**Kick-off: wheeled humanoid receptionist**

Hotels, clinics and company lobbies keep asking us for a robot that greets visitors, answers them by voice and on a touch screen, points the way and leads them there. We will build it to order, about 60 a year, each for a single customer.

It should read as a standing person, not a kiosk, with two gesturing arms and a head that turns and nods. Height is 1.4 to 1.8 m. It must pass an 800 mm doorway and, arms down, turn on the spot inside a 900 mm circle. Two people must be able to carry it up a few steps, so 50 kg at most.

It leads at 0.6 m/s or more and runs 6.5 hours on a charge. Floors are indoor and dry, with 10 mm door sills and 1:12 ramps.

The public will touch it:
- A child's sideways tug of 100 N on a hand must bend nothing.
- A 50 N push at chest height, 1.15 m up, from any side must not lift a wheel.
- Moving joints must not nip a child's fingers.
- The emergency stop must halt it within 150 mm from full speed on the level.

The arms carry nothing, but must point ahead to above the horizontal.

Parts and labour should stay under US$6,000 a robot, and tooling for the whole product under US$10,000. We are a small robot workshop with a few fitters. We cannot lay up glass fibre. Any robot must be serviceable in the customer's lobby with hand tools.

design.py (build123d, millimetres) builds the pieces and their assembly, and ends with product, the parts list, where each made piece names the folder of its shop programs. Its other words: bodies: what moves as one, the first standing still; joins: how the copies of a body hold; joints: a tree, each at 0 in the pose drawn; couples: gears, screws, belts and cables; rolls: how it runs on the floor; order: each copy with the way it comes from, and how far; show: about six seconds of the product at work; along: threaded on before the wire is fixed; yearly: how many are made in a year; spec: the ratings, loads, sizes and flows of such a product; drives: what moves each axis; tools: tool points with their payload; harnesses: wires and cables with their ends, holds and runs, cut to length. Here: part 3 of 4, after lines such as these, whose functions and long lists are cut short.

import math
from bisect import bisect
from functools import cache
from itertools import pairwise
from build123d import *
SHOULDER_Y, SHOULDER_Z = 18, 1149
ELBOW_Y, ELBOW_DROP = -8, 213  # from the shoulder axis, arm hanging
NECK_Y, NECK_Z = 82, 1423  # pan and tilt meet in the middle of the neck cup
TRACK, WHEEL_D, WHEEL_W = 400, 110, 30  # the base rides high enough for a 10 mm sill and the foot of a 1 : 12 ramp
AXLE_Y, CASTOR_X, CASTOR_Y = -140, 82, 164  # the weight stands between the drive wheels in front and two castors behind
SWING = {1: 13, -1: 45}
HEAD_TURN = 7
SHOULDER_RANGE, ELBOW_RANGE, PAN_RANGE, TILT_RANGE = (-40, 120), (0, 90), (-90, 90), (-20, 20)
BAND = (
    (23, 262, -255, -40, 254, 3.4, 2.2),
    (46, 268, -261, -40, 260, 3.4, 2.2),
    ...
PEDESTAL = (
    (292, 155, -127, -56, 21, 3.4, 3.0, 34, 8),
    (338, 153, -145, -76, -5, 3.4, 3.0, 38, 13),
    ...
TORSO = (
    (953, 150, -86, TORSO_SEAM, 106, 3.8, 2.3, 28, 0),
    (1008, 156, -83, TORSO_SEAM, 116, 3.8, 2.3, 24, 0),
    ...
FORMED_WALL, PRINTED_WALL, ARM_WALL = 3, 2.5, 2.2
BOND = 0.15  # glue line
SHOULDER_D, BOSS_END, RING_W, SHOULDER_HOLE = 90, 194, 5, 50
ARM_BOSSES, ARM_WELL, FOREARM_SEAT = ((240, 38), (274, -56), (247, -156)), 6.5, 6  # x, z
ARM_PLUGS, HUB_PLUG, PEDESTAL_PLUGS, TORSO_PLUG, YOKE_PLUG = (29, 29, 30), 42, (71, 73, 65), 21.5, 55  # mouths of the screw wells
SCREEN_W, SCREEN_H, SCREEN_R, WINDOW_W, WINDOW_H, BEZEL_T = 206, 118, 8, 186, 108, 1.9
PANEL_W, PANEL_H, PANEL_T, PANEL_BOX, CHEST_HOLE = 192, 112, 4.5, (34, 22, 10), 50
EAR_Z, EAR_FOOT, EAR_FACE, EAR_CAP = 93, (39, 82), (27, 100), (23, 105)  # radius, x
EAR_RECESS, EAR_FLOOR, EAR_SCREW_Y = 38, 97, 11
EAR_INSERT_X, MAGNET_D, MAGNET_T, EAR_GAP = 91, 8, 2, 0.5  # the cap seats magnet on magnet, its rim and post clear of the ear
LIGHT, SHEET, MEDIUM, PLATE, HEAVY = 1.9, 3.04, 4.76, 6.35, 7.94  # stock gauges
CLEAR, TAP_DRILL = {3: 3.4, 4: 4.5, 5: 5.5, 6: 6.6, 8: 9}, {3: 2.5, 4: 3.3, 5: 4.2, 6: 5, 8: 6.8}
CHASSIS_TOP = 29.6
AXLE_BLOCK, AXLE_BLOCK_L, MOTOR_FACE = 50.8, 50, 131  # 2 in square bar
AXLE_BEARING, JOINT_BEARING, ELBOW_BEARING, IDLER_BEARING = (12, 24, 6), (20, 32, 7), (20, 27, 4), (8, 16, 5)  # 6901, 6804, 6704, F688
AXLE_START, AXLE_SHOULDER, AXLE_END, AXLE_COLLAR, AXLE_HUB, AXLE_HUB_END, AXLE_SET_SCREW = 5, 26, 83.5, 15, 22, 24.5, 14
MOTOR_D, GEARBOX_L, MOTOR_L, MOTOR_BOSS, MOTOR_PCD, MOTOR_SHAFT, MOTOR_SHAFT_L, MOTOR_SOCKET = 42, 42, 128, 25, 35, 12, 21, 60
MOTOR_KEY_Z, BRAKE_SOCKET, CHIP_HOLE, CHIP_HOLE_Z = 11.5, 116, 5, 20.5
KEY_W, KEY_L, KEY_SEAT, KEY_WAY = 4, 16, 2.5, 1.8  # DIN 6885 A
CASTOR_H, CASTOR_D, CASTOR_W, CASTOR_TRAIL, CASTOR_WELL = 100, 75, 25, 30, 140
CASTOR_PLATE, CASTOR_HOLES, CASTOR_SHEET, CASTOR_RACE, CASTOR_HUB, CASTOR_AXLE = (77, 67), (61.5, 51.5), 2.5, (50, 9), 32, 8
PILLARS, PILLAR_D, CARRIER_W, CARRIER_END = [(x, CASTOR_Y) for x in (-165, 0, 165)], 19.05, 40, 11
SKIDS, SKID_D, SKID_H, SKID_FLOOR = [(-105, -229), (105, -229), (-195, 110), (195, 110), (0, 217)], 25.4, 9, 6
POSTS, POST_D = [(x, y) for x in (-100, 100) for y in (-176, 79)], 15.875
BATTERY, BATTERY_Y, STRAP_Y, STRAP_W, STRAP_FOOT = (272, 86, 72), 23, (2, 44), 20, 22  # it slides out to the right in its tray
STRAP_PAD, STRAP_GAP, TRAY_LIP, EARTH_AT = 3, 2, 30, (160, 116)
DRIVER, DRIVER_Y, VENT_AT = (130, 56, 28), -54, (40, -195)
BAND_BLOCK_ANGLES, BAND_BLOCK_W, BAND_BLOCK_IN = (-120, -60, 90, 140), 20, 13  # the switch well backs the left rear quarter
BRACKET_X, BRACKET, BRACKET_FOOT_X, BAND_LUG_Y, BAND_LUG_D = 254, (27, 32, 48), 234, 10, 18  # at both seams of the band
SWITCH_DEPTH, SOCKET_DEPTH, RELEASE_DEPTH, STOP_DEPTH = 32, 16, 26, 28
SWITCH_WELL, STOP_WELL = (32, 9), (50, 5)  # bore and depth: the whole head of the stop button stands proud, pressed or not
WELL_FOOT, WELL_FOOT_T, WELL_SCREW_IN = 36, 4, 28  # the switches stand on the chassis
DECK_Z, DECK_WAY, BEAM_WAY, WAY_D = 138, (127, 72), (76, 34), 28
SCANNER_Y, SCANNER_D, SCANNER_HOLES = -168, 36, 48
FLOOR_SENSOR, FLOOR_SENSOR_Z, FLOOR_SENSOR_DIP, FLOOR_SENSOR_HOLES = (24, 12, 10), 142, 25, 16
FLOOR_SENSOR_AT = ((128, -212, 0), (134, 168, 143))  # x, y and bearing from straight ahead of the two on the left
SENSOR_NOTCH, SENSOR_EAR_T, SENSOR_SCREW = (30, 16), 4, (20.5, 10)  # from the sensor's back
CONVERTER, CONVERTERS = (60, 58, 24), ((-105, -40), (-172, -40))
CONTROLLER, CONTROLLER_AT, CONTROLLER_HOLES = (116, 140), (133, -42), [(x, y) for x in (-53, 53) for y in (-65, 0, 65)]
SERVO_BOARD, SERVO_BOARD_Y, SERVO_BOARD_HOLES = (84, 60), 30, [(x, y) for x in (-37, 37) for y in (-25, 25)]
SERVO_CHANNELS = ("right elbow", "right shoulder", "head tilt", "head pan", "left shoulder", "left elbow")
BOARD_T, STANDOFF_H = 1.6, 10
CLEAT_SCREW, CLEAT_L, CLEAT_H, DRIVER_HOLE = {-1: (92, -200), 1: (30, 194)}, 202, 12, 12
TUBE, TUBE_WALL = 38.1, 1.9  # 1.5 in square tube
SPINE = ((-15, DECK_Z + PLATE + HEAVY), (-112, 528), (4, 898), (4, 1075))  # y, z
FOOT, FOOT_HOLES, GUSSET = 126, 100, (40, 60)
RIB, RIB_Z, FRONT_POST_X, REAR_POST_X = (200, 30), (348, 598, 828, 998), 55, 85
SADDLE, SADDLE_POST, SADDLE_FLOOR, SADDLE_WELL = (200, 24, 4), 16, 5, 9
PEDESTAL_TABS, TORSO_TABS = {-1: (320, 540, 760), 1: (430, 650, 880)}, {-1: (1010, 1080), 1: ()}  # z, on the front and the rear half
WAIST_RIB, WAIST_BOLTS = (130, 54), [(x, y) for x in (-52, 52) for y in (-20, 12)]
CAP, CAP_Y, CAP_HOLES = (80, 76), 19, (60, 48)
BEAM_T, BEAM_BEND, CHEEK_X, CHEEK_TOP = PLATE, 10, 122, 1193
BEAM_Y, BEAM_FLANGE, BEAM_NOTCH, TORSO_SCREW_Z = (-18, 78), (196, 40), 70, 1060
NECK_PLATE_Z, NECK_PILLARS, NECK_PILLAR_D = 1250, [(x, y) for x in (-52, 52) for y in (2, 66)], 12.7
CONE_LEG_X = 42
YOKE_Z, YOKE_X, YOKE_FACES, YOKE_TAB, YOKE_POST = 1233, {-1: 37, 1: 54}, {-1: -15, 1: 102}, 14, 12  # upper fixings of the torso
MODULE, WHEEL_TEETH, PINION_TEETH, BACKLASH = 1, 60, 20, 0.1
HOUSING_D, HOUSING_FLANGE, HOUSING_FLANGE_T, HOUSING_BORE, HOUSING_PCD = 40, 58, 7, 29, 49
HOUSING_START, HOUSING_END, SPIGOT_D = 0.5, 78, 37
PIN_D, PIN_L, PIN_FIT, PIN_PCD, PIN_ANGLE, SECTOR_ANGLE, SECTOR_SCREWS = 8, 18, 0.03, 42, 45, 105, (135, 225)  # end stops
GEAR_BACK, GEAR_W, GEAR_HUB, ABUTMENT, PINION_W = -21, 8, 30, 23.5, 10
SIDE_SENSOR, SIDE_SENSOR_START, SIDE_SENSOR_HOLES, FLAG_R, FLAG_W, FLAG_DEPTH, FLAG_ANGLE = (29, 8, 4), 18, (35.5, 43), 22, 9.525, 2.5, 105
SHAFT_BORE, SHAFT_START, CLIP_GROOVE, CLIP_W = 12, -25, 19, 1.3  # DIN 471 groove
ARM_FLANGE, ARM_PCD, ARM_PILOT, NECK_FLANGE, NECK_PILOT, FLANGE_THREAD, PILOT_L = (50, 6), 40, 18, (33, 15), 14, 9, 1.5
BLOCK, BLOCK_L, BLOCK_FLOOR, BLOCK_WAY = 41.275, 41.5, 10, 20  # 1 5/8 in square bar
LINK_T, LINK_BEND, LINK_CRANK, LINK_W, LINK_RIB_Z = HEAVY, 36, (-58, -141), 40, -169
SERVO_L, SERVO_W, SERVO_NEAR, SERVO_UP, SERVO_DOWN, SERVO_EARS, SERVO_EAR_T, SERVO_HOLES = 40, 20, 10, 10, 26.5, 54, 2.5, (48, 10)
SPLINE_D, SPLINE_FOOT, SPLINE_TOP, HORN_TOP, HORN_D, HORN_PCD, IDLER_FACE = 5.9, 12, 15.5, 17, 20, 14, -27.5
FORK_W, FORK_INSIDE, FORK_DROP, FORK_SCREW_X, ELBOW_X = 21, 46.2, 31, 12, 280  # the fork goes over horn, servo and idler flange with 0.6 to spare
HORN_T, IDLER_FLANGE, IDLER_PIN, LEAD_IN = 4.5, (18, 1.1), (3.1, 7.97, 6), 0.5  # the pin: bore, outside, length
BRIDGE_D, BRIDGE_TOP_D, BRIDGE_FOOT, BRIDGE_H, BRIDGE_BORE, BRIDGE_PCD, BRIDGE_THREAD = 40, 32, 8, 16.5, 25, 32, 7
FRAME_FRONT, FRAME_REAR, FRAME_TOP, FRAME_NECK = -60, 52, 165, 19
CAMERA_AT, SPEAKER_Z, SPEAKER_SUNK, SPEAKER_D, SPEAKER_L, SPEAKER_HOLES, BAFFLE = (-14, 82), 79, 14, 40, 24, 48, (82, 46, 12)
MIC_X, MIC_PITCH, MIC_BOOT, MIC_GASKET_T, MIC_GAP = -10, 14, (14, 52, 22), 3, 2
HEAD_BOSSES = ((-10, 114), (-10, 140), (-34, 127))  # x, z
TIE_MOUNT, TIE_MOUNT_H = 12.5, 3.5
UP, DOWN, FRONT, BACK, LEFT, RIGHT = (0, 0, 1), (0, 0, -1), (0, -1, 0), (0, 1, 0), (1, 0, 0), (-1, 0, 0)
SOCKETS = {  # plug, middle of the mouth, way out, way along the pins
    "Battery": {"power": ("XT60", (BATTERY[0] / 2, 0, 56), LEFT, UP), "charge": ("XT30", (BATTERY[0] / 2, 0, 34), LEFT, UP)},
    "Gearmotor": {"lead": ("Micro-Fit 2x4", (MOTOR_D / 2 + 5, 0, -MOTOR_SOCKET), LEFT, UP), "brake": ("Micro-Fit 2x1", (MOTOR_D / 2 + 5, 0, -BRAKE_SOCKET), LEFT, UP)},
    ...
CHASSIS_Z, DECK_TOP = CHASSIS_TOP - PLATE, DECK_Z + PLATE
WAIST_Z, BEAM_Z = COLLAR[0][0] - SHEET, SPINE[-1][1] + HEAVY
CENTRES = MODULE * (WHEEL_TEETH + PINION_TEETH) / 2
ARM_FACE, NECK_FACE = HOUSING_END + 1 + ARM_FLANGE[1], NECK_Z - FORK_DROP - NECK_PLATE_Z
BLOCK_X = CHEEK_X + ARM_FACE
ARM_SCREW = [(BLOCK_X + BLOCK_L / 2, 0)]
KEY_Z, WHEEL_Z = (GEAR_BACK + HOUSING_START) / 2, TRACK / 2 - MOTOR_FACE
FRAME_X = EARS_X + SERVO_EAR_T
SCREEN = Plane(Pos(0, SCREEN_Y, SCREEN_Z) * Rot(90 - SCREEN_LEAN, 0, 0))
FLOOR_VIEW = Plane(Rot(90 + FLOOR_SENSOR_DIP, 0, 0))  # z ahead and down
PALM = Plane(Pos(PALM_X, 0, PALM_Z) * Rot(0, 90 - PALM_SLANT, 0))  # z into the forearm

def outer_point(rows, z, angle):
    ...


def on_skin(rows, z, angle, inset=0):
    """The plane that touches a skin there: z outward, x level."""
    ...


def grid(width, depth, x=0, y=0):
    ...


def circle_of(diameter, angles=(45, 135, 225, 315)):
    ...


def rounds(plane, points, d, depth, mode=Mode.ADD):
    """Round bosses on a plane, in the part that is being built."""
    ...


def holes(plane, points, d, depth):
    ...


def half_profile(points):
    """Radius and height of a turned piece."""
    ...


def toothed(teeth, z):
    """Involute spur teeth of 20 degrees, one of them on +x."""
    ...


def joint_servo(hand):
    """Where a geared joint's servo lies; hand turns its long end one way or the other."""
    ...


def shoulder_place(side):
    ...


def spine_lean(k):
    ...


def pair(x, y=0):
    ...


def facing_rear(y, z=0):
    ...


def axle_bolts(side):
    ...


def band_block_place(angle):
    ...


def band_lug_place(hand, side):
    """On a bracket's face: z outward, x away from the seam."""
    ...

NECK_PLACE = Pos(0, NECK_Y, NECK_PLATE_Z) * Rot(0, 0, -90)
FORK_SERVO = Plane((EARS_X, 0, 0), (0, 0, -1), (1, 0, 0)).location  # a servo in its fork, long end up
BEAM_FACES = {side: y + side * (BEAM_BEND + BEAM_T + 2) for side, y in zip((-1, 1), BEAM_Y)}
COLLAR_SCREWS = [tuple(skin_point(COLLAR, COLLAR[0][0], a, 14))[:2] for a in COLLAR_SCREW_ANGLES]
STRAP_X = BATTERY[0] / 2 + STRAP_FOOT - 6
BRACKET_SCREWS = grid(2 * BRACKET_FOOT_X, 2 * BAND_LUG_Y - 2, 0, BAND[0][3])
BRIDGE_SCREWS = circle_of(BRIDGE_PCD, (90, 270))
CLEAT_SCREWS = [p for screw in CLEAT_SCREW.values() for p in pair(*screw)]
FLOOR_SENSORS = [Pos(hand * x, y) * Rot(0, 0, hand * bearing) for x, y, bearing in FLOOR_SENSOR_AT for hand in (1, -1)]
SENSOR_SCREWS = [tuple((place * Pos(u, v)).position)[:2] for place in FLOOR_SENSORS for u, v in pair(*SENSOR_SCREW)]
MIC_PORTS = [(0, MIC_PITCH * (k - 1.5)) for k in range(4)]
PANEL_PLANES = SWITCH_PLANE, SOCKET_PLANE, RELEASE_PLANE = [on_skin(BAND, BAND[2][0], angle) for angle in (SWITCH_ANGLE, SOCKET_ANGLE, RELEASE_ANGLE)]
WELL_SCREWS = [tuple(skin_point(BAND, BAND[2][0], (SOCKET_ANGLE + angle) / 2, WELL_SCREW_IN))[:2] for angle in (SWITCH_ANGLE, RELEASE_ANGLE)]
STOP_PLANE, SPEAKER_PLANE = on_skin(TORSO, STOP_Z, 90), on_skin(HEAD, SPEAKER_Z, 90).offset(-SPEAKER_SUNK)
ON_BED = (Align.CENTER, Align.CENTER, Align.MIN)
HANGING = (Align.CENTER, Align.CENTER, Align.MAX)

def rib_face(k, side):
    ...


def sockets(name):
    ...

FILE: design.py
def make_wheel():
    r, w, bore = WHEEL_D / 2, WHEEL_W / 2, AXLE_BEARING[0] / 2 + 0.01
    with BuildPart() as wheel:
        revolve(half_profile([(bore, AXLE_BLOCK_L - WHEEL_Z), (7.8, AXLE_BLOCK_L - WHEEL_Z), (7.8, -w - 3), (14, -w - 3), (14, -4), (39, -4), (41, -w), (r, -w),
                              (r, w), (41, w), (39, 4), (14, 4), (14, w), (bore, w)]))
        fillet(wheel.edges().filter_by(GeomType.CIRCLE).group_by(SortBy.RADIUS)[-1], 5)
        Box(bore + KEY_WAY, KEY_W, 2 * WHEEL_W, align=(Align.MIN, Align.CENTER, Align.CENTER), mode=Mode.SUBTRACT)
    return wheel.part


def make_castor_plate():
    (race, height), t = CASTOR_RACE, CASTOR_SHEET
    pin, rivet = CASTOR_AXLE / 2 + 1, -2 * t - height - 0.2
    with BuildPart() as plate:
        with BuildSketch():
            RectangleRounded(*CASTOR_PLATE, 6)
        extrude(amount=-t)
        holes(Plane.XY, grid(*CASTOR_HOLES), 8.2, -t)
        revolve(half_profile([(0, -t), (race / 2 - 7, -t), (race / 2 - 2, 0.1 - t - height / 2), (pin, 0.1 - t - height / 2),
                              (pin, rivet), (pin + 2.4, rivet), (pin, rivet - 2.4), (0, rivet - 2.4)]))  # race and king pin
    return plate.part


def make_castor_fork():
    (race, height), axle, leg = CASTOR_RACE, (-CASTOR_TRAIL, CASTOR_D / 2 - CASTOR_H), CASTOR_HUB / 2 + CASTOR_SHEET
    r, top = race / 2, -CASTOR_SHEET - height
    with BuildPart() as fork:
        with BuildSketch(Plane.XZ) as side:
            Polygon((r, top), (-r, top), (axle[0] - 14, axle[1] - 10), (axle[0] + 4, axle[1] - 10), (r, top - height), align=None)
            fillet(side.vertices().group_by(Axis.Y)[0], 8)
        extrude(amount=leg, both=True)
        with Locations((0, 0, top - CASTOR_SHEET)):
            Box(CASTOR_WELL, CASTOR_HUB, CASTOR_H, align=HANGING, mode=Mode.SUBTRACT)
        revolve(half_profile([(0, top), (r, top), (r - 2, top + height / 2), (0, top + height / 2)]))
        holes(Plane.XY, [(0, 0)], CASTOR_AXLE + 2.2, top - CASTOR_SHEET)
        rounds(Plane.XZ.offset(-leg), [axle], CASTOR_AXLE, 2 * leg)
        for way in (1, -1):
            with BuildSketch(Plane.XZ.offset(way * leg)):
                with Locations(axle):
                    RegularPolygon(6.5, 6, major_radius=False)
            extrude(amount=way * 5)
    return fork.part


def make_castor_wheel():
    with BuildPart() as wheel:
        Cylinder(CASTOR_D / 2, CASTOR_W)
        fillet(wheel.edges().filter_by(GeomType.CIRCLE), 4)
        Cylinder(9, CASTOR_HUB - 0.4)
        Hole(CASTOR_AXLE / 2 + 0.1)
    return wheel.part


def make_battery():
    with BuildPart() as pack:
        Box(*BATTERY, align=ON_BED)
        fillet(pack.edges(), 4)
        sockets("Battery")
    return pack.part


def finned_case(name, length, width, height):
    """A potted unit with a fixing ear at each end."""
    with BuildPart() as case:
        Box(length, width, height, align=ON_BED)
        with Locations((0, 0, height)):
            with GridLocations(7, 0, int(length / 7) - 1, 1):
                Box(3.5, width, 8, mode=Mode.SUBTRACT)
        with BuildSketch():
            RectangleRounded(length + 26, 24, 4)
        extrude(amount=3)
        holes(Plane.XY, pair(length / 2 + 7), CLEAR[4], 3)
        sockets(name)
    return case.part

def make_scanner():
    """Hangs head down, with its window in the slot."""
    with BuildPart() as scanner:
        with BuildSketch():
            RectangleRounded(40, 40, 5)
        extrude(amount=12)
        with BuildSketch():
            SlotOverall(SCANNER_HOLES + 9, 10)
        extrude(amount=2.5)
        Cylinder(SCANNER_D / 2, 21, align=HANGING)
        fillet(scanner.edges().sort_by(Axis.Z)[0], 2)
        holes(Plane.XY, pair(SCANNER_HOLES / 2), CLEAR[3], 3)
        sockets("Scanner")
    return scanner.part


def make_floor_sensor():
    with BuildPart() as sensor:
        with BuildSketch():
            RectangleRounded(*FLOOR_SENSOR[:2], 2)
        extrude(amount=FLOOR_SENSOR[2])
        holes(Plane.XY.offset(FLOOR_SENSOR[2]), pair(2.5), 3.5, -0.5)
        holes(Plane.XY, pair(FLOOR_SENSOR_HOLES / 2), 3, 5)
        sockets("Floor sensor")
    return sensor.part


def make_side_sensor():
    """Measured from the joint's axis; it senses at its inner end, toward +z."""
    with BuildPart() as sensor:
        with Locations((SIDE_SENSOR_START + SIDE_SENSOR[0] / 2, 0)):
            Box(*SIDE_SENSOR, align=ON_BED)
        holes(Plane.XY, [(x, 0) for x in SIDE_SENSOR_HOLES], 3.2, SIDE_SENSOR[2])
    return sensor.part


def panel_unit(thread, collar, front, depth):
    """A round switch or socket; its collar seats on z = 0."""
    with BuildPart() as unit:
        revolve(half_profile([(0, -depth), (thread / 2 - 1.5, -depth), (thread / 2 - 1.5, -13), (thread / 2, -13), (thread / 2, 0), (collar / 2, 0), *front]))
    return unit.part


def make_main_switch():
    return panel_unit(22, 25, [(12.5, 1), (11, 2), (8.5, 2), (8.5, 1), (8, 1), (8, 2.5), (0, 2.5)], SWITCH_DEPTH)


def make_brake_release():
    """With its key drawn out."""
    with BuildPart() as lock:
        add(panel_unit(16, 19, [(9.5, 1), (8, 3), (6, 3), (6, 2), (5.5, 2), (5.5, 3), (0, 3)], RELEASE_DEPTH))
        Box(1.6, 6, 16, mode=Mode.SUBTRACT)
    return lock.part


def make_charge_socket():
    return panel_unit(16, 19, [(9.5, 2), (7.8, 2), (7.8, 7), (6.3, 7), (6.3, -4), (0, -4)], SOCKET_DEPTH)


def make_stop_button():
    with BuildPart() as button:
        add(panel_unit(22, 29, [(14.5, 4), (9, 5), (9, 10), (15, 10), (15, 16), (12, 19), (0, 20)], STOP_DEPTH))
        sockets("Stop button")
    return button.part


def panel_nut(thread):
    with BuildPart() as nut:
        with BuildSketch():
            RegularPolygon(thread / 2 + 1.5, 6, major_radius=False)
            Circle(thread / 2, mode=Mode.SUBTRACT)
        extrude(amount=-3)
    return nut.part


def make_servo():
    middle = SERVO_NEAR - SERVO_L / 2
    with BuildPart() as case:
        with BuildSketch(Plane.XY.offset(-SERVO_DOWN)):
            with Locations((middle, 0)):
                RectangleRounded(SERVO_L, SERVO_W, 1)
        extrude(amount=SERVO_DOWN + SERVO_UP)
        with BuildSketch():
            with Locations((middle, 0)):
                RectangleRounded(SERVO_EARS, SERVO_W - 2, 1.5)
        extrude(amount=SERVO_EAR_T)
        holes(Plane.XY, grid(*SERVO_HOLES, middle), CLEAR[3], SERVO_EAR_T)
        rounds(Plane.XY.offset(SERVO_UP), [(0, 0)], 13, 1.5)
        holes(Plane.XY.offset(SERVO_UP + 1.5), [(0, 0)], SPLINE_D + 0.1, -7.5)
        revolve(half_profile([(0, IDLER_FACE), (4, IDLER_FACE), (5, -SERVO_DOWN), (0, -SERVO_DOWN)]))
        holes(Plane.XY.offset(IDLER_FACE), [(0, 0)], 3, 6)
        sockets("Servo")
    return case.part


def make_servo_output():
    with BuildPart() as spline:
        rounds(Plane.XY.offset(SPLINE_TOP), [(0, 0)], SPLINE_D, SERVO_UP - 6 - SPLINE_TOP)
        holes(Plane.XY.offset(SPLINE_TOP), [(0, 0)], 3, -7)
    return spline.part


def make_servo_horn():
    with BuildPart() as horn:
        rounds(Plane.XY.offset(HORN_TOP), [(0, 0)], HORN_D, -HORN_T)
        chamfer(horn.edges().sort_by(Axis.Z)[-1], LEAD_IN)
        rounds(Plane.XY.offset(HORN_TOP), [(0, 0)], 9, SPLINE_FOOT - HORN_TOP)
        holes(Plane.XY, [(0, 0)], SPLINE_D, SPLINE_TOP)
        holes(Plane.XY, [(0, 0)], 3.2, HORN_TOP)
        holes(Plane.XY, circle_of(HORN_PCD), 3, HORN_TOP)
    return horn.part


def make_pinion():
    with BuildPart() as pinion:
        extrude(toothed(PINION_TEETH, SPLINE_FOOT), amount=PINION_W, dir=(0, 0, 1))
        holes(Plane.XY, [(0, 0)], SPLINE_D, SPLINE_TOP)
        holes(Plane.XY, [(0, 0)], 3.2, SPLINE_FOOT + PINION_W)
    return pinion.part


def make_touch_screen():
    with BuildPart() as panel:
        Box(PANEL_W, PANEL_H, PANEL_T, align=HANGING)
        with Locations((0, 0, -PANEL_T)):
            Box(*PANEL_BOX, align=HANGING)
        sockets("Touch screen")
    return panel.part


def make_camera():
    """Colour and depth side by side. In driving the head looks 20 degrees down, and ranges table tops, counters and belts above the scanner's plane."""
    with BuildPart() as camera:
        with BuildSketch():
            RectangleRounded(40, 30, 3)
        extrude(amount=12)
        rounds(Plane.XY.offset(12), pair(11), 12, 8)
        rounds(Plane.XY.offset(20), pair(11), 14, 5)
        holes(Plane.XY.offset(24), pair(11), 10, 1)
        Box(6, 8, 24, align=ON_BED)  # infrared emitter
        holes(Plane.XY, [(0, -10), (0, 10)], 3, 6)
        sockets("Camera")
    return camera.part


def make_microphones():
    with BuildPart() as array:
        with BuildSketch():
            RectangleRounded(14, 68, 3)
        extrude(amount=2.5)
        holes(Plane.XY, [(0, -30), (0, 30)], CLEAR[3], 3)
        Box(*MIC_BOOT, align=ON_BED)  # the rubber boot holds the capsules, and keeps the hum of the frame from them
        holes(Plane.XY.offset(MIC_BOOT[2]), MIC_PORTS, 4, -8)
        sockets("Microphone array")
    return array.part


def make_loudspeaker():
    with BuildPart() as speaker:
        Cylinder(SPEAKER_D / 2, SPEAKER_L, align=ON_BED)
        with BuildSketch():
            SlotCenterToCenter(SPEAKER_HOLES, 9)
        extrude(amount=2.5)
        revolve(half_profile([(0, 0), (17, 0), (5, 4), (0, 2)]), mode=Mode.SUBTRACT)
        holes(Plane.XY, pair(SPEAKER_HOLES / 2), 3.2, 3)
        sockets("Loudspeaker")
    return speaker.part


def dowel(d, length, edge):
    with BuildPart() as pin:
        Cylinder(d / 2, length, align=ON_BED)
        chamfer(pin.edges().filter_by(GeomType.CIRCLE), edge)
    return pin.part


def make_strap_pad():
    """At its free thickness: the strap squeezes it by a third."""
    with BuildPart() as pad:
        Box(BATTERY[0] - 22, STRAP_W, STRAP_PAD, align=HANGING)
    return pad.part


def make_clinch_nut():
    with BuildPart() as nut:
        revolve(half_profile([(2, -0.9), (2.7, -0.9), (2.7, 0), (3.95, 0), (3.95, 2), (2, 2)]))
    return nut.part


# ---------------------------------------------------------------- places, in the order of assembly
# Screws in metal take medium thread lock. Saddles, blocks and cleats are bonded with gap-filling adhesive while their shell stands in a jig.
PLACES, BODIES, SCREWS, TIE_MOUNTS = {}, {"frame": []}, {}, {}
JOINS, JOINTS, COUPLES, DRIVES, TOOLS = [], [], [], [], []
HAND, END = {1: "left", -1: "right"}, {-1: "front", 1: "rear"}
FLIP = Rot(0, 180, 0)
HEAD_PLACE = Pos(0, NECK_Y, NECK_Z) * Rot(0, 0, HEAD_TURN)
CAMERA_PLACE = HEAD_PLACE * Plane.XZ.offset(-FRAME_FRONT).location * Pos(*CAMERA_AT)
SPEAKER_PLACE = HEAD_PLACE * SPEAKER_PLANE.location * FLIP
MIC_PLACE = HEAD_PLACE * Pos(MIC_X, 0, FRAME_TOP)


def put(name, *places, body="frame"):
    """Places copies of a piece, and gives their names."""
    known = PLACES.setdefault(name, [])
    copies = [f"{name}-{len(known) + k + 1}" for k in range(len(places))]
    known += places
    BODIES.setdefault(body, []).extend(copies)
    return copies


def step(copies, way, travel=60, to=None, by="glue"):
    JOINS.extend([copy, to, by] for copy in copies if to)
    return {"put": copies, "from": list(way), "travel": travel}


def unit(name, steps, way, travel):
    return [{"group": name, "steps": steps}, step(["@" + name], way, travel)]


def at(place, points, z=0, turn=Rot(0, 0, 0)):
    return [place * Pos(x, y, z) * turn for x, y in points]


def toward(place, way=UP):
    return tuple((place * Pos(*way)).position - place.position)


def screws(standard, d, length, places, body="frame"):
    size = f"{d}x{length}" if standard == "TAPPING" else f"M{d}x{length}"
    name = {"ISO4762": "Cap", "ISO7380": "Button", "TAPPING": "Tapping", "ISO4026": "Set"}[standard] + " screw " + size
    SCREWS[name] = {"bought": f"{standard} {size}"}
    return step(put(name, *places, body=body), toward(places[0]), length + 2)


def inserts(places, piece, by="press", body="frame"):
    return step(put("Threaded insert", *places, body=body), toward(places[0]), 12, piece, by)  # knurled, and melted in where not bonded


def screw_plugs(d, mouths, piece, body="frame"):
    return step(put(f"Blanking plug {d}", *[mouth * FLIP for mouth in mouths], body=body), toward(mouths[0]), 20, piece, "press")


def tie_mounts(piece, body="frame", **places):
    TIE_MOUNTS.update(zip(places, put("Tie mount", *places.values(), body=body)))
    return step([TIE_MOUNTS[name] for name in places], toward(next(iter(places.values()))), 10, piece)


def hinge(name, on, moves, place, axis=UP, **more):
    JOINTS.append({"name": name, "type": "hinge", "on": on, "moves": moves, "at": list(place.position), "axis": list(toward(place, axis)), **more})


def bearing(name, place, way, housing, shaft, fixed, turning):
    outer, inner = put(f"{name} outer ring", place, body=fixed), put(f"{name} inner ring", place, body=turning)
    JOINS.extend([[*outer, housing, "press"]] + [[*inner, shaft, "glue"]] * bool(shaft))  # low-strength retaining compound, where no screw clamps the ring
    return step(outer + inner, way, 45)


def wheel_unit(side):
    body, n = f"{HAND[side]} wheel", 1 if side > 0 else 2
    place = Plane((side * MOTOR_FACE, AXLE_Y, WHEEL_D / 2), (0, side, 0), (side, 0, 0)).location
    out, inward, housing = (side, 0, 0), (-side, 0, 0), f"Axle housing-{n}"
    motor = put("Gearmotor", place * Rot(0, 0, 90 - 90 * side)) + put("Gearmotor shaft", place, body=body)
    hinge(body, "frame", body, Pos(side * TRACK / 2, AXLE_Y, WHEEL_D / 2), (1, 0, 0))
    DRIVES.append({"joint": body, "by": motor, "rated": 3.8, "peak": 9, "speed": 720, "brake": True})
    return unit(f"{body} drive", [
        {"put": put("Axle housing", place)},
        bearing("Axle bearing", place * Pos(0, 0, AXLE_SHOULDER), inward, housing, None, "frame", body),
        step(put("Wheel axle", place, body=body), inward, 90),
        step(put("Axle spacer", place * Pos(0, 0, AXLE_SHOULDER + AXLE_BEARING[2]), body=body), out, 60),
        bearing("Axle bearing", place * Pos(0, 0, AXLE_BLOCK_L - AXLE_BEARING[2]), out, housing, None, "frame", body),
        *unit(f"{body} motor", [{"put": motor}, step(put("Key", place * Pos(MOTOR_SHAFT / 2 - KEY_SEAT, 0, MOTOR_KEY_Z), body=body), (0, side, 0), 30)], inward, 30),
        screws("ISO4762", 4, 50, at(place, circle_of(MOTOR_PCD), AXLE_BLOCK_L - 6)),
        screws("ISO4026", 6, 5, [place * Pos(-AXLE_HUB / 2, 0, AXLE_SET_SCREW) * Rot(0, -90, 0)], body) | {"travel": 30},
        step(put("Key", place * Pos(AXLE_BEARING[0] / 2 - KEY_SEAT, 0, WHEEL_Z), body=body), (0, side, 0), 30),
        step(put("Drive wheel", place * Pos(0, 0, WHEEL_Z), body=body), out, 45),
        step(put("Wheel washer", place * Pos(0, 0, WHEEL_Z + WHEEL_W / 2), body=body), out, 20),
        screws("ISO7380", 5, 10, [place * Pos(0, 0, WHEEL_Z + WHEEL_W / 2 + 1.2)], body),
    ], out, 280) + [screws("ISO4762", 5, 60, at(Pos(), axle_bolts(side), CHASSIS_TOP + AXLE_BLOCK))]


def castor_unit():
    """Two axles follow any sill or ramp without springs. The drive wheels carry five eighths of the weight, and more as they brake;
    both stay loaded if one castor stands higher than the other."""
    steps = [{"put": put("Rear carrier", Pos(0, CASTOR_Y, CASTOR_H))}]
    for side, hand in HAND.items():
        swivel, wheel, place = f"{hand} castor swivel", f"{hand} castor wheel", Pos(side * CASTOR_X, CASTOR_Y, CASTOR_H) * Rot(0, 0, -90)
        axle = place * Pos(-CASTOR_TRAIL, 0, CASTOR_D / 2 - CASTOR_H) * Rot(-90, 0, 0)
        steps += [step(put("Castor plate", Pos(place.position)) + put("Castor fork", place, body=swivel) + put("Castor wheel", axle, body=wheel), DOWN, 30),
                  screws("ISO7380", 8, 10, at(Pos(place.position), grid(*CASTOR_HOLES), -CASTOR_SHEET, FLIP)) | {"travel": CASTOR_H + 10}]
        hinge(swivel, "frame", swivel, place)
        hinge(wheel, swivel, wheel, axle)
    return [step(put("Castor pillar", *at(Pos(), PILLARS, CHASSIS_TOP)), UP), screws("ISO7380", 6, 16, at(Pos(), PILLARS, CHASSIS_Z, FLIP)),
            *unit("castors", steps, UP, 110), screws("ISO7380", 6, 16, at(Pos(), PILLARS, CASTOR_H + PLATE))]


def board_unit(name, place, points):
    return [step(put("Standoff", *at(place, points)), UP, 10), step(put(name, place * Pos(0, 0, STANDOFF_H)), UP, 30),
            screws("ISO7380", 3, 6, at(place, points, STANDOFF_H + BOARD_T)) | {"travel": 40}]


def base_unit():
    floor, tray = Pos(0, 0, CHASSIS_TOP), Pos(0, 0, CHASSIS_TOP + LIGHT)
    return [
        {"put": put("Chassis", Pos(0, 0, CHASSIS_Z))},
        *wheel_unit(1), *wheel_unit(-1),
        step(put("Skid", *at(Pos(), SKIDS, CHASSIS_Z, FLIP)), DOWN, 20),
        screws("ISO7380", 5, 12, at(Pos(), SKIDS, CHASSIS_Z - SKID_FLOOR, FLIP)),
        step(put("Band bracket", *[floor * Pos(hand * BRACKET_X, BAND[0][3]) * Rot(0, 0, 90 - 90 * hand) for hand in HAND]), UP, 60),
        screws("ISO7380", 4, 8, at(floor, BRACKET_SCREWS, SHEET)),
        *unit("switches", [{"put": put("Switch well", Pos())}, *panel_mount("Main switch", "Switch nut", SWITCH_PLANE, SWITCH_WELL[1]),
                           *panel_mount("Charge socket", "Socket nut", SOCKET_PLANE, SWITCH_WELL[1]),
                           *panel_mount("Brake release", "Socket nut", RELEASE_PLANE, SWITCH_WELL[1])], UP, 70),
        screws("ISO7380", 4, 10, at(floor, WELL_SCREWS, WELL_FOOT_T)),
        *castor_unit(),
        step(put("Battery tray", floor * Pos(0, BATTERY_Y)), UP, 90),
        step(put("Battery", tray * Pos(0, BATTERY_Y)), UP, 90),
        *[s for y in STRAP_Y for strap in put("Battery strap", tray * Pos(0, y)) for s in unit(strap.lower(), [
            {"put": [strap]}, step(put("Strap pad", tray * Pos(0, y, BATTERY[2] + STRAP_GAP)), DOWN, 80, strap)], UP, 90)],
        screws("ISO7380", 4, 10, at(tray, [p for y in STRAP_Y for p in pair(STRAP_X, y)], LIGHT)),
        step(put("Wheel driver", floor * Pos(0, DRIVER_Y)), UP, 90),
        screws("ISO7380", 4, 8, at(floor, pair(DRIVER[0] / 2 + 7, DRIVER_Y), 3)),
        screws("ISO7380", 4, 6, at(floor, [EARTH_AT], 0.8)),  # on the earth lug, where the coat is masked
        tie_mounts("Chassis-1", brakes=floor * Pos(48, -92), drives=floor * Pos(150, -46), side=floor * Pos(200, 28) * Rot(0, 0, 90)),
        step(put("Slot post", *at(floor, POSTS)), UP, 90),
        screws("ISO7380", 8, 20, at(Pos(), POSTS, CHASSIS_Z, FLIP)),
    ]


def floor_sensor_unit(n, notch):
    """It sees the floor from about 150 to 500 outside the band: a drop, or a foot under the scanner's plane, stops the wheels.

    Two look ahead; two look over the rear quarters, where the castors go in reversing and in turning.
    """
    seat = notch * Pos(0, 0, FLOOR_SENSOR_Z)
    place = seat * FLOOR_VIEW.location
    return unit(f"floor sensor {n}", [{"put": put("Sensor seat", seat)}, step(put("Floor sensor", place), toward(place), 20),
                                      screws("ISO7380", 3, 8, at(place, pair(FLOOR_SENSOR_HOLES / 2), -SENSOR_EAR_T, FLIP))], UP, 30)


def deck_unit():
    """The spine is MIG welded in a jig and bolted to the deck from below."""
    deck, foot, bolts = Pos(0, 0, DECK_TOP), SPINE[0], grid(FOOT_HOLES, FOOT_HOLES, 0, SPINE[0][0])
    tubes = [put(name, Pos(0, *SPINE[k]) * Rot(spine_lean(k), 0, 0)) for k, name in enumerate(("Spine shin", "Spine thigh", "Spine mast"))]
    gussets = put("Gusset", *[Pos(0, foot[0] - 8, foot[1]) * Rot(0, 0, turn) * Pos(TUBE / 2, SHEET / 2) * Rot(90, 0, 0) for turn in (0, 180)])
    JOINS.extend([gusset, "Spine foot-1", "weld"] for gusset in gussets)
    spine = unit("spine", [
        {"put": put("Spine foot", deck * Pos(0, foot[0]))},
        *[step(tube, UP, 30, before[0], "weld") for tube, before in zip(tubes, [["Spine foot-1"], *tubes])],
        step(gussets, UP, 30, *tubes[0], "weld"),
        *[step(put("Rib", rib_face(k, -1).location), FRONT, 200, *tubes[n], "weld") for k, n in enumerate((0, 1, 1, 2))],
        step(put("Waist rib", Pos(0, 0, WAIST_Z - MEDIUM)), FRONT, 200, *tubes[2], "weld"),
        step(put("Spine cap", Pos(0, CAP_Y, SPINE[-1][1])), UP, 30, *tubes[2], "weld"),
    ], UP, 30)
    return [
        *unit("deck", [{"put": put("Deck", Pos(0, 0, DECK_Z))}, *spine, step(put("Washer M8", *at(Pos(), bolts, DECK_Z, FLIP)), DOWN, 10),
                       screws("ISO7380", 8, 16, at(Pos(), bolts, DECK_Z - 1.6, FLIP))], UP, 40),
        screws("ISO7380", 8, 20, at(deck, POSTS)),
        step(put("Scanner", deck * Pos(0, SCANNER_Y)), UP, 40),
        screws("ISO7380", 3, 8, at(deck, pair(SCANNER_HOLES / 2, SCANNER_Y), 2.5)),
        *[s for n, notch in enumerate(FLOOR_SENSORS, 1) for s in floor_sensor_unit(n, notch)],
        screws("ISO7380", 3, 10, at(deck, SENSOR_SCREWS, SENSOR_EAR_T)),
        step(put("Converter", *at(deck, CONVERTERS, 0, Rot(0, 0, 90))), UP, 40),
        screws("ISO7380", 4, 8, [p for place in PLACES["Converter"] for p in at(place, pair(CONVERTER[0] / 2 + 7), 3)]),
        step(put("Cable bush", deck * Pos(*DECK_WAY, 1.5) * FLIP), UP, 20, "Deck-1", "press"),
        tie_mounts("Deck-1", scanner=deck * Pos(45, -128), feed=deck * Pos(40, -92), fork=deck * Pos(-55, -100), rails=deck * Pos(-55, 58),
                   left=deck * Pos(FLOOR_SENSOR_AT[0][0], -155) * Rot(0, 0, 90), across=deck * Pos(70, -143), right=deck * Pos(-75, -138),
                   tail=deck * Pos(-65, 136), back=deck * Pos(65, 136), quarter=deck * Pos(160, 95) * Rot(0, 0, -45), flank=deck * Pos(206, -10) * Rot(0, 0, -90)),
        *board_unit("Controller board", deck * Pos(*CONTROLLER_AT), CONTROLLER_HOLES),
    ]


def skirt_unit():
    """It is lowered over the spine, following its bow; the fuses stand under its mouth, in reach once the rear pedestal half is off."""
    steps = [{"put": put("Skirt", Pos())}]
    for side in (-1, 1):
        cleat = put(f"Skirt cleat {END[side]}", Pos())
        steps += [step(cleat, DOWN, 40, "Skirt-1"), inserts(at(Pos(), pair(*CLEAT_SCREW[side]), DECK_TOP, FLIP), *cleat)]
    return [{"group": "skirt", "steps": steps}, {"put": ["@skirt"], "path": [[0, -8, 15], [0, -62, 222], [0, 116, 370], [0, 20, 130], [0, 0, 300]]},
            screws("ISO7380", 4, 12, at(Pos(), CLEAT_SCREWS, DECK_Z, FLIP)) | {"travel": DECK_Z}]


def servo_unit(place, case, output, way=UP, length=6):
    """A servo, screwed by its ears from the side that it comes from."""
    ears = at(place, grid(*SERVO_HOLES, SERVO_NEAR - SERVO_L / 2), *((SERVO_EAR_T,) if way == UP else (0, FLIP)))
    return [step(put("Servo", place, body=case) + put("Servo output", place, body=output), toward(place, way), 35), screws("ISO7380", 3, length, ears, case)]


def geared_joint(name, body, place, hand, turn, axis, limits, shaft_name, face):
    """Servo, 20 : 60 spur pair and a hollow shaft in two bearings; a pin in the wheel meets the stop sector past the range.

    One reading of the servo's encoder fits two angles of the joint, 120 degrees apart, one on each side of the middle: the side sensor tells which, without a move.
    """
    n, shoulder = len(PLACES.get("Spur wheel", [])) + 1, "shoulder" in name
    housing_name, short, long = ("Shoulder housing", 12, 20) if shoulder else ("Joint housing", 10, 16)
    (housing,), shaft = put(housing_name, place), f"{shaft_name}-{len(PLACES.get(shaft_name, [])) + 1}"
    out, inward, rotor, servo, pinion = toward(place), toward(place, DOWN), place * Rot(0, 0, turn), place * joint_servo(hand), f"{name} pinion"
    ratio, sensor = WHEEL_TEETH / PINION_TEETH, place * Pos(0, 0, -HEAVY) * FLIP
    drive = servo_unit(servo, "frame", pinion, length=8 if shoulder else 6)
    hinge(name, "frame", body, place, axis, range=limits)
    hinge(pinion, "frame", pinion, place * Pos(CENTRES, 0), axis)
    COUPLES.append({"follows": pinion, "drive": name, "ratio": -ratio, "between": [f"Pinion-{n}", f"Spur wheel-{n}"]})
    DRIVES.append({"joint": name, "by": drive[0]["put"], "rated": 2.8, "peak": 8.5, "speed": 60})
    return [
        *unit(f"{name} bearing", [
            {"put": [housing]},
            bearing("Joint bearing", place * Pos(0, 0, HOUSING_START), inward, housing, shaft, "frame", body),
            bearing("Joint bearing", place * Pos(0, 0, HOUSING_END - JOINT_BEARING[2]), out, housing, shaft, "frame", body),
            *[step(put("Shoulder ring", place * Pos(0, 0, BOSS_END + 0.5 - CHEEK_X)), out, 20, housing) for _ in range(shoulder)],
        ], out, 20),
        screws("ISO7380", 4, short, at(place, circle_of(HOUSING_PCD, (45, -45)), 0, FLIP)),
        *unit(f"{name} sector", [
            {"put": put("Stop sector", place)},
            step(put("Side sensor", sensor), inward, 20),
            screws("ISO7380", 3, 10, at(sensor, [(x, 0) for x in SIDE_SENSOR_HOLES], SIDE_SENSOR[2])),
        ], inward, 20),
        screws("ISO7380", 4, long, at(place, circle_of(HOUSING_PCD, SECTOR_SCREWS), -HEAVY, FLIP)),
        *drive,
        step(put(shaft_name, rotor, body=body), out, 110),
        {"put": put("Key", rotor * Pos(JOINT_BEARING[0] / 2 - KEY_SEAT, 0, KEY_Z), body=body), "path": [toward(rotor, (5, 0, 0)), toward(rotor, (0, 0, -40))]},
        *unit(f"{name} wheel", [
            {"put": put("Spur wheel", rotor, body=body)},
            step(put("Wheel pin", *at(rotor, circle_of(PIN_PCD, [PIN_ANGLE]), GEAR_BACK), body=body), inward, 25, f"Spur wheel-{n}", "press"),
        ], inward, 30),
        step(put("Circlip", rotor * Pos(0, 0, GEAR_BACK), body=body), inward, 10, shaft, "snap"),
        step(put("Shaft grommet", rotor * Pos(0, 0, SHAFT_START - 1), body=body), inward, 12, shaft, "press"),
        step(put("Shaft grommet", rotor * Pos(0, 0, face + PILOT_L + 1) * FLIP, body=body), out, 12, shaft, "press"),
        step(put("Pinion", place * Pos(CENTRES, 0) * Rot(0, 0, 180 / PINION_TEETH - ratio * turn) * FLIP, body=pinion), inward, 15),
        screws("ISO7380", 3, 12, [servo * Pos(0, 0, SPLINE_FOOT + PINION_W)], pinion),
    ]


def fork_joint(name, piece, place, case, fork, way, speed):
    """A servo that turns a fork directly, with an idler bearing opposite its horn: the servo's steps, the fork's, and the screws that join them."""
    servo = place * FORK_SERVO
    drive = servo_unit(servo, case, fork, way) + [step(put("Servo horn", servo, body=fork), toward(servo), 15)]
    bracket = put(piece, place, body=fork)
    DRIVES.append({"joint": name, "by": drive[0]["put"], "rated": 1, "peak": 3, "speed": speed})
    idler, pin = servo * Pos(0, 0, HORN_TOP - FORK_INSIDE + IDLER_FLANGE[1]) * FLIP, servo * Pos(0, 0, IDLER_FACE - IDLER_PIN[2])
    return (drive, [{"put": bracket}, bearing("Idler bearing", idler, toward(servo), *bracket, None, fork, case) | {"path": [toward(servo, (0, 0, 10)), toward(place, (0, 0, 25))]}],
            [screws("ISO7380", 3, 6, [servo * Pos(0, 0, HORN_TOP)], fork), screws("ISO7380", 3, 8, at(servo, circle_of(HORN_PCD), HORN_TOP + SHEET), fork) | {"travel": 30},
             step(put("Idler pin", pin, body=case), toward(servo, DOWN), 20), screws("ISO7380", 3, 10, [pin * FLIP], case)])


def torso_frame():
    web, computer, flange = Pos(0, 0, BEAM_Z + BEAM_T), rib_face(3, -1).location * FLIP, facing_rear(BEAM_FACES[1], TORSO_SCREW_Z).location
    steps = [
        step(put("Waist plate", Pos(0, 0, WAIST_Z)), FRONT, 160),
        screws("ISO7380", 4, 8, at(Pos(), WAIST_BOLTS, WAIST_Z + SHEET)),
        step(put("Computer", computer), FRONT, 60),
        screws("ISO7380", 4, 8, at(computer, pair(REAR_POST_X), 3)),
        *unit("beam", [
            {"put": put("Shoulder beam", Pos())},
            step(put("Clinch nut", *at(flange * Pos(0, 0, -BEAM_T), pair(REAR_POST_X), 0, FLIP)), FRONT, 10, "Shoulder beam-1", "press"),
            step(put("Cable bush", *at(web, pair(*BEAM_WAY), 1.5, FLIP)), UP, 20, "Shoulder beam-1", "press"),
            tie_mounts("Shoulder beam-1", stop=flange * Pos(0, -2) * Rot(0, 0, -90)),
        ], UP, 40),
        screws("ISO4762", 6, 16, at(web, grid(*CAP_HOLES, 0, CAP_Y))),
        *board_unit("Servo board", web * Pos(0, SERVO_BOARD_Y), SERVO_BOARD_HOLES),
    ]
    for side in (1, -1):
        steps += geared_joint(f"{HAND[side]} shoulder", f"{HAND[side]} upper arm", shoulder_place(side), side,
                              side * (PIN_ANGLE - SWING[side]) - PIN_ANGLE, (0, 0, -side),
                              [limit - SWING[side] for limit in SHOULDER_RANGE], "Shoulder shaft", ARM_FACE)
    return steps + unit("neck", [
        {"put": put("Neck plate", Pos(0, 0, NECK_PLATE_Z))},
        *geared_joint("head pan", "neck", NECK_PLACE, 1, HEAD_TURN - PIN_ANGLE, UP, [limit - HEAD_TURN for limit in PAN_RANGE], "Neck shaft", NECK_FACE),
        step(put("Neck pillar", *at(web, NECK_PILLARS)), DOWN, 40),
        screws("ISO7380", 5, 12, at(Pos(), NECK_PILLARS, NECK_PLATE_Z + SHEET)),
        step(put("Neck cone", Pos()), UP, 150),
        screws("TAPPING", 3.5, 13, at(Pos(), pair(CONE_LEG_X, NECK_Y), NECK_PLATE_Z, FLIP)),
        step(put("Neck cup", Pos()), UP, 60, "Neck cone-1"),
    ], UP, 120) + [screws("ISO7380", 5, 16, at(Pos(), NECK_PILLARS, BEAM_Z, FLIP)) | {"travel": 60}]


def arm_place(side):
    return Pos(0, SHOULDER_Y, SHOULDER_Z) * Rot(-SWING[side], 0, 0)


def elbow_place(side):
    return arm_place(side) * Pos(side * ELBOW_X, ELBOW_Y, -ELBOW_DROP) * Rot(0, 0, 90 - 90 * side)


def arm_unit(side):
    hand, arm, elbow, out = HAND[side], arm_place(side), elbow_place(side), (side, 0, 0)
    upper, lower, turned = f"{hand} upper arm", f"{hand} forearm", arm * Rot(0, 0, 90 - 90 * side)
    block = turned * Plane.YZ.offset(BLOCK_X).location
    drive, fork, pivot = fork_joint(f"{hand} elbow", "Fork", elbow, upper, lower, UP, 90)
    forearm, pad = put("Forearm", turned, body=lower), put("Tip pad", turned * PALM.location, body=lower)
    servo, guard = elbow * FORK_SERVO, arm * Pos(side * ELBOW_X, ELBOW_Y, -ELBOW_DROP)
    bridge = put("Elbow bridge", servo, body=upper)
    hinge(f"{hand} elbow", upper, lower, elbow, (-side, 0, 0), range=ELBOW_RANGE)
    TOOLS.append({"on": pad[0], "at": list((turned * PALM.location).position), "payload_kg": 0})  # the arms only gesture
    return [
        step(put("Shoulder block", block, body=upper), out, 20),
        step(put(f"{hand.title()} arm link", arm, body=upper), out, 20),
        screws("ISO4762", 4, 55, at(block, circle_of(ARM_PCD), BLOCK_L + LINK_T), upper),
        *drive,
        *unit(f"{hand} elbow bridge", [  # it centres itself on the horn before its screws are tightened
            {"put": bridge}, bearing("Elbow bearing", servo * Pos(0, 0, BRIDGE_H - ELBOW_BEARING[2]), out, *bridge, *drive[-1]["put"], upper, lower)], out, 30),
        screws("ISO7380", 3, 14, at(servo, BRIDGE_SCREWS, -LINK_T, FLIP), upper) | {"travel": 30},
        *unit(lower, [*fork, step(forearm, toward(arm, DOWN), 20), screws("TAPPING", 3.5, 16, at(elbow, pair(FORK_SCREW_X), SHEET - FORK_DROP), lower),
                      step(put("Elbow guard", guard, body=lower), toward(arm), 50), screws("TAPPING", 3.5, 16, at(guard, pair(FORK_SCREW_X, -2 * ELBOW_Y), SHEET - FORK_DROP), lower),
                      step(pad, toward(turned * PALM.location, DOWN), 20, *forearm)], toward(arm, DOWN), 50),
        *pivot,
    ]


def head_unit():
    up = toward(HEAD_PLACE)
    drive, fork, pivot = fork_joint("head tilt", "Neck fork", HEAD_PLACE, "head", "neck", DOWN, 45)
    hinge("head tilt", "neck", "head", HEAD_PLACE, (1, 0, 0), range=TILT_RANGE)
    return [
        *unit("neck fork", fork, up, 70),
        screws("ISO7380", 4, 10, at(HEAD_PLACE, pair(FORK_SCREW_X), SHEET - FORK_DROP), "neck"),
        *unit("head frame", [
            {"put": put("Head frame", HEAD_PLACE, body="head")}, *drive,
            step(put("Camera", CAMERA_PLACE, body="head"), toward(CAMERA_PLACE), 20),
            screws("ISO7380", 3, 8, at(CAMERA_PLACE, [(0, -10), (0, 10)], -SHEET, FLIP), "head"),
            step(put("Microphone array", MIC_PLACE, body="head"), up, 20),
            screws("ISO7380", 3, 6, at(MIC_PLACE, [(0, -30), (0, 30)], 2.5), "head") | {"travel": 35},
            step(put("Microphone gasket", MIC_PLACE * Pos(0, 0, MIC_BOOT[2]), body="head"), up, 10, "Microphone array-1"),
            tie_mounts("Head frame-1", "head", head=HEAD_PLACE * Plane((FRAME_X, 14, 58), UP, RIGHT).location),
        ], up, 60),
        *pivot,
        *[step(put("Cup hatch", Pos(0, NECK_Y, NECK_Z) * Rot(0, 0, 90 - 90 * side)), (side, 0, 0), 20, "Neck cup-1") for side in HAND],  # on peelable tape
    ]


def panel_mount(name, nut, plane, sunk):
    return [step(put(name, plane.offset(-sunk).location), plane.z_dir, 45), step(put(nut, plane.offset(-sunk - FORMED_WALL).location), -plane.z_dir, 35)]


def saddle_steps(name, seat, side, shell):
    piece = put(f"{name} saddle {END[side]}", seat.location)
    return [step(piece, (0, -side, 0), 200, shell), *[inserts(at(seat.location, pair(FRONT_POST_X)), *piece) for _ in range(side < 0)]]


def saddle_screws(seat, side, plate, mouth, shell, x=None, length=10):
    posts = pair(x or (FRONT_POST_X if side < 0 else REAR_POST_X))
    if side < 0:
        return [screws("ISO7380", 4, length, at(seat.location, posts, plate))]
    return [screws("ISO7380", 4, length, at(seat.location, posts, SADDLE_FLOOR)), screw_plugs(SADDLE_WELL, at(seat.location, posts, mouth), shell)]

def seam_tab_place(rows, z, hand, side):
    angle = 90 - 90 * hand
    wall, seam = on_skin(rows, z, angle, FORMED_WALL + BOND), outer_point(rows, z + 8, angle) - outer_point(rows, z - 8, angle)
    return Plane(wall.origin, wall.z_dir.cross(seam) * hand * side, wall.z_dir).location


def seam_tabs(rows, heights, side, shell):
    return [step(put("Seam tab", *[seam_tab_place(rows, z, hand, side) for z in heights[side]]), (-hand, 0, 0), 20, shell) for hand in HAND if heights[side]]


def body_covers():
    steps = []
    for side, end in END.items():
        shell, seat, yoke = put(f"Torso {end}", Pos()), facing_rear(BEAM_FACES[side], TORSO_SCREW_Z), facing_rear(YOKE_FACES[side], YOKE_Z)
        fittings = [*saddle_steps("Yoke", yoke, side, *shell), step(put("Stop well", Pos()), FRONT, 150, *shell),
                    *panel_mount("Stop button", "Switch nut", STOP_PLANE, STOP_WELL[1])] if side > 0 else [
            step(put("Screen wedge", SCREEN.location), FRONT, 120, *shell),
            inserts(at(yoke.location, pair(YOKE_X[side])), "Screen wedge-1"),
            step(put("Touch screen", SCREEN.offset(-BEZEL_T).location), SCREEN.z_dir, 30),
            step(put("Bezel", SCREEN.location), SCREEN.z_dir, 20, "Screen wedge-1")]
        bosses = [step(put(f"{hand.title()} boss {end}", Pos()), (x, 0, 0), 50, *shell) for x, hand in HAND.items()]
        steps += unit(f"torso {end}", [{"put": shell}, *saddle_steps("Torso", seat, side, *shell), *seam_tabs(TORSO, TORSO_TABS, side, *shell), *bosses, *fittings], (0, side, 0), 200)
        steps += saddle_screws(seat, side, BEAM_T, TORSO_PLUG, *shell, length=12 if side < 0 else 16) + saddle_screws(yoke, side, SHEET, YOKE_PLUG, *shell, YOKE_X[side])
    JOINS.append(["Touch screen-1", "Screen wedge-1", "glue"])  # screen and bezel lie on peelable tape
    steps += [step(put(f"Collar {name}", Pos()), way, 70) for name, way in (("front", FRONT), ("rear", BACK), ("left", (1, 0, 0)), ("right", (-1, 0, 0)))]
    steps.append(screws("TAPPING", 3.5, 13, at(Pos(), COLLAR_SCREWS, WAIST_Z, FLIP)))
    for side, end in END.items():
        shell = put(f"Pedestal {end}", Pos())
        saddles = [s for k, name in enumerate(("Shin", "Knee", "Hip")) for s in saddle_steps(name, rib_face(k, side), side, *shell)]
        steps += unit(f"pedestal {end}", [{"put": shell}, *saddles, *seam_tabs(PEDESTAL, PEDESTAL_TABS, side, *shell)], (0, side, 0), 350)
        steps += [s for k, mouth in enumerate(PEDESTAL_PLUGS) for s in saddle_screws(rib_face(k, side), side, MEDIUM, mouth, *shell)]
    return steps


def limb_covers():
    steps = []
    for side, hand in HAND.items():
        arm, body = arm_place(side), f"{hand} upper arm"
        steps += [step(put(f"{hand.title()} upper arm {end}", arm, body=body), toward(arm, (0, y, 0)), 70) for y, end in END.items()]
        steps.append(screws("ISO7380", 4, 12, at(arm * Plane.XZ.location, [(side * x, z) for x, z in ARM_SCREW], -BLOCK / 2 - 4, FLIP), body))
        steps.append(screws("TAPPING", 2.9, 13, at(arm * Plane.XZ.location, [(side * x, z) for x, z in ARM_BOSSES], -4, FLIP), body))
        for d, points, mouths in ((SADDLE_WELL, ARM_SCREW, [HUB_PLUG]), (ARM_WELL, ARM_BOSSES, ARM_PLUGS)):
            steps.append(screw_plugs(d, [arm * facing_rear(y, z).location * Pos(side * x, 0) for (x, z), y in zip(points, mouths)], f"{hand.title()} upper arm rear-1", body))
    return steps


def head_covers():
    """The ear caps pull off their magnets; four screws then free the face."""
    steps, flange = [], HEAD_PLACE * Plane.XZ.offset(-FRAME_REAR).location
    axes = {hand: HEAD_PLACE * Plane((0, 0, EAR_Z), BACK, (side, 0, 0)).location for side, hand in HAND.items()}
    for side in (1, -1):
        end = END[side]
        shell = put(f"Head {end}", HEAD_PLACE, body="head")
        seats = [[axis * Pos(side * EAR_SCREW_Y, 0, EAR_INSERT_X)] for axis in axes.values()] + [at(flange, HEAD_BOSSES)] * (side > 0)
        speaker = [step(put("Loudspeaker", SPEAKER_PLACE, body="head"), toward(SPEAKER_PLACE), 80),
                   screws("TAPPING", 2.9, 9.5, at(SPEAKER_PLACE, pair(SPEAKER_HOLES / 2), 2.5), "head") | {"travel": 80}] if side > 0 else []
        steps += unit(f"head {end}", [
            {"put": shell}, *[inserts(places, *shell, "glue", "head") for places in seats],
            step(put("Grille" if side > 0 else "Visor", HEAD_PLACE, body="head"), toward(HEAD_PLACE, FRONT), 100, *shell), *speaker,
            step(put(f"Crown cap {end}", HEAD_PLACE, body="head"), UP, 40, *shell),
        ], toward(HEAD_PLACE, (0, side, 0)), 120)
        steps += [screws("ISO7380", 4, 8, at(flange, HEAD_BOSSES, SHEET), "head") | {"travel": 120} for _ in range(side > 0)]
    for hand, axis in axes.items():
        out, ear, cap = toward(axis), put(f"{hand.title()} ear", HEAD_PLACE, body="head"), put("Ear cap", axis * Pos(0, 0, EAR_FACE[1]), body="head")
        inner, outer = put("Magnet", *[axis * Pos(0, 0, EAR_FLOOR + z) for z in (-MAGNET_T, 0)], body="head")
        steps += [step(ear, out, 30), screws("ISO7380", 4, 12, at(axis, pair(EAR_SCREW_Y), EAR_FLOOR), "head"), step([inner], out, 20, *ear),
                  *unit(f"{hand} ear cap", [{"put": cap}, step([outer], toward(axis, DOWN), 10, *cap)], out, 20)]
        JOINS.append([outer, inner, "magnet"])
    return steps


def band_covers():
    """Each half slides onto the chassis and takes a screw from either side; with them off, the wheel units and the battery draw out sideways."""
    steps = []
    for side, end in END.items():
        band, lugs = put(f"Band {end}", Pos()), [band_lug_place(hand, side) for hand in HAND]
        steps += unit(f"band {end}", [
            {"put": band},
            *[step(put("Band block", place), toward(place, BACK), 20, *band) for place in (band_block_place(a) for a in BAND_BLOCK_ANGLES if a * side > 0)],
            *[step(put("Band lug", lug), toward(lug, DOWN), 20, *band) for lug in lugs],
            step(put(f"Slot floor {end}", Pos(0, 0, BAND[-1][0] - FORMED_WALL)), UP, 20, *band),
        ], (0, side, 0), 320)
        for lug in lugs:
            steps += [screws("ISO7380", 4, 10, [lug * Pos(0, 0, SADDLE_FLOOR)]), screw_plugs(SADDLE_WELL, [lug * Pos(0, 0, BAND[2][1] - BRACKET_X - 0.3)], *band)]
    return steps


ORDER = [*base_unit(), *deck_unit(), *skirt_unit(), *torso_frame(), *arm_unit(1), *arm_unit(-1), *head_unit(), *body_covers(), *limb_covers(), *head_covers(), *band_covers()]


# ---------------------------------------------------------------- wiring
def place_of(copy):
    name, n = copy.rsplit("-", 1)
    return PLACES[name][int(n) - 1]


def point(place, *xyz):
    return list((place * Pos(*xyz)).position)


def plug(copy, socket="lead", **more):
    place, (by, mouth, out, row) = place_of(copy), SOCKETS[copy.rsplit("-", 1)[0]][socket]
    return {"on": copy, "by": by, "at": point(place, *mouth), "out": toward(place, out), "row": toward(place, row), **more}


def terminals(copy, by, depth, pitch):
    place = place_of(copy)
    return {"on": copy, "by": by, "at": point(place, 0, 0, -depth), "out": toward(place, DOWN), "row": toward(place, BACK), "pitch": pitch}


def controller(ref):
    return {"board": "Controller board-1", "ref": ref}


def channel(joint):
    return {"board": "Servo board-1", "ref": f"J{SERVO_CHANNELS.index(joint) + 3}", "keyed": "one bus: any socket serves any servo"}


def servo_of(joint):
    return next(drive["by"][0] for drive in DRIVES if drive["joint"] == joint)


def tie(copy, where, way):
    return {"tie": copy, "at": list(where), "along": list(way)}


def mount_tie(name, bundle):
    place = place_of(TIE_MOUNTS[name])
    return tie(TIE_MOUNTS[name], point(place, 0, 0, TIE_MOUNT_H + bundle / 2), toward(place, LEFT))


def pillar_tie(copy, d, z, side, bundle):
    """A tie round an upright bar, with the bundle on the given side of it."""
    x, y, _ = place_of(copy).position + Vector(side) * (d + bundle) / 2
    return tie(copy, (x, y, z), UP)


def wires(start, end, size, amps, *nets):
    """Pin 1 to pin 1 and so on; each net with its colour."""
    return [[net, f"{start}.{pin}", f"{end}.{pin}", f"{size} {colour}", amps] for pin, (net, colour) in enumerate(map(str.split, nets), 1)]


def cable(kind, d, start, end, amps, *cores):
    return {"kind": kind, "d": d, "from": start, "to": end, "cores": [[net, str(pin), str(pin), colour, amps] for pin, (net, colour) in enumerate(map(str.split, cores), 1)]}


def servo_wires(joint):
    return wires("board", "servo", "AWG22 silicone", 1.2, "GND black", f"+12V_{SERVO_CHANNELS.index(joint) + 1} red", "BUS white")


def floor_wires(board, sensor):
    return wires(board, sensor, "AWG26 PTFE", 0.08, "+5V red", "SDA blue", "GND black", "SCL yellow")


def floor_socket(n):
    return controller(f"J{n + 9}") | {"keyed": "one bus: any socket serves"}


def floor_lead(n, *via):
    return {"name": f"Floor sensor {n}", "after": "Controller board-1", "holds": {name: mount_tie(name, 3) for name in via[1::2]},
            "ends": {"board": floor_socket(n), "sensor": plug(f"Floor sensor-{n}")},
            "runs": [{"via": ["sensor", *via, "board"], "cover": "twisted"}], "wires": floor_wires("board", "sensor")}
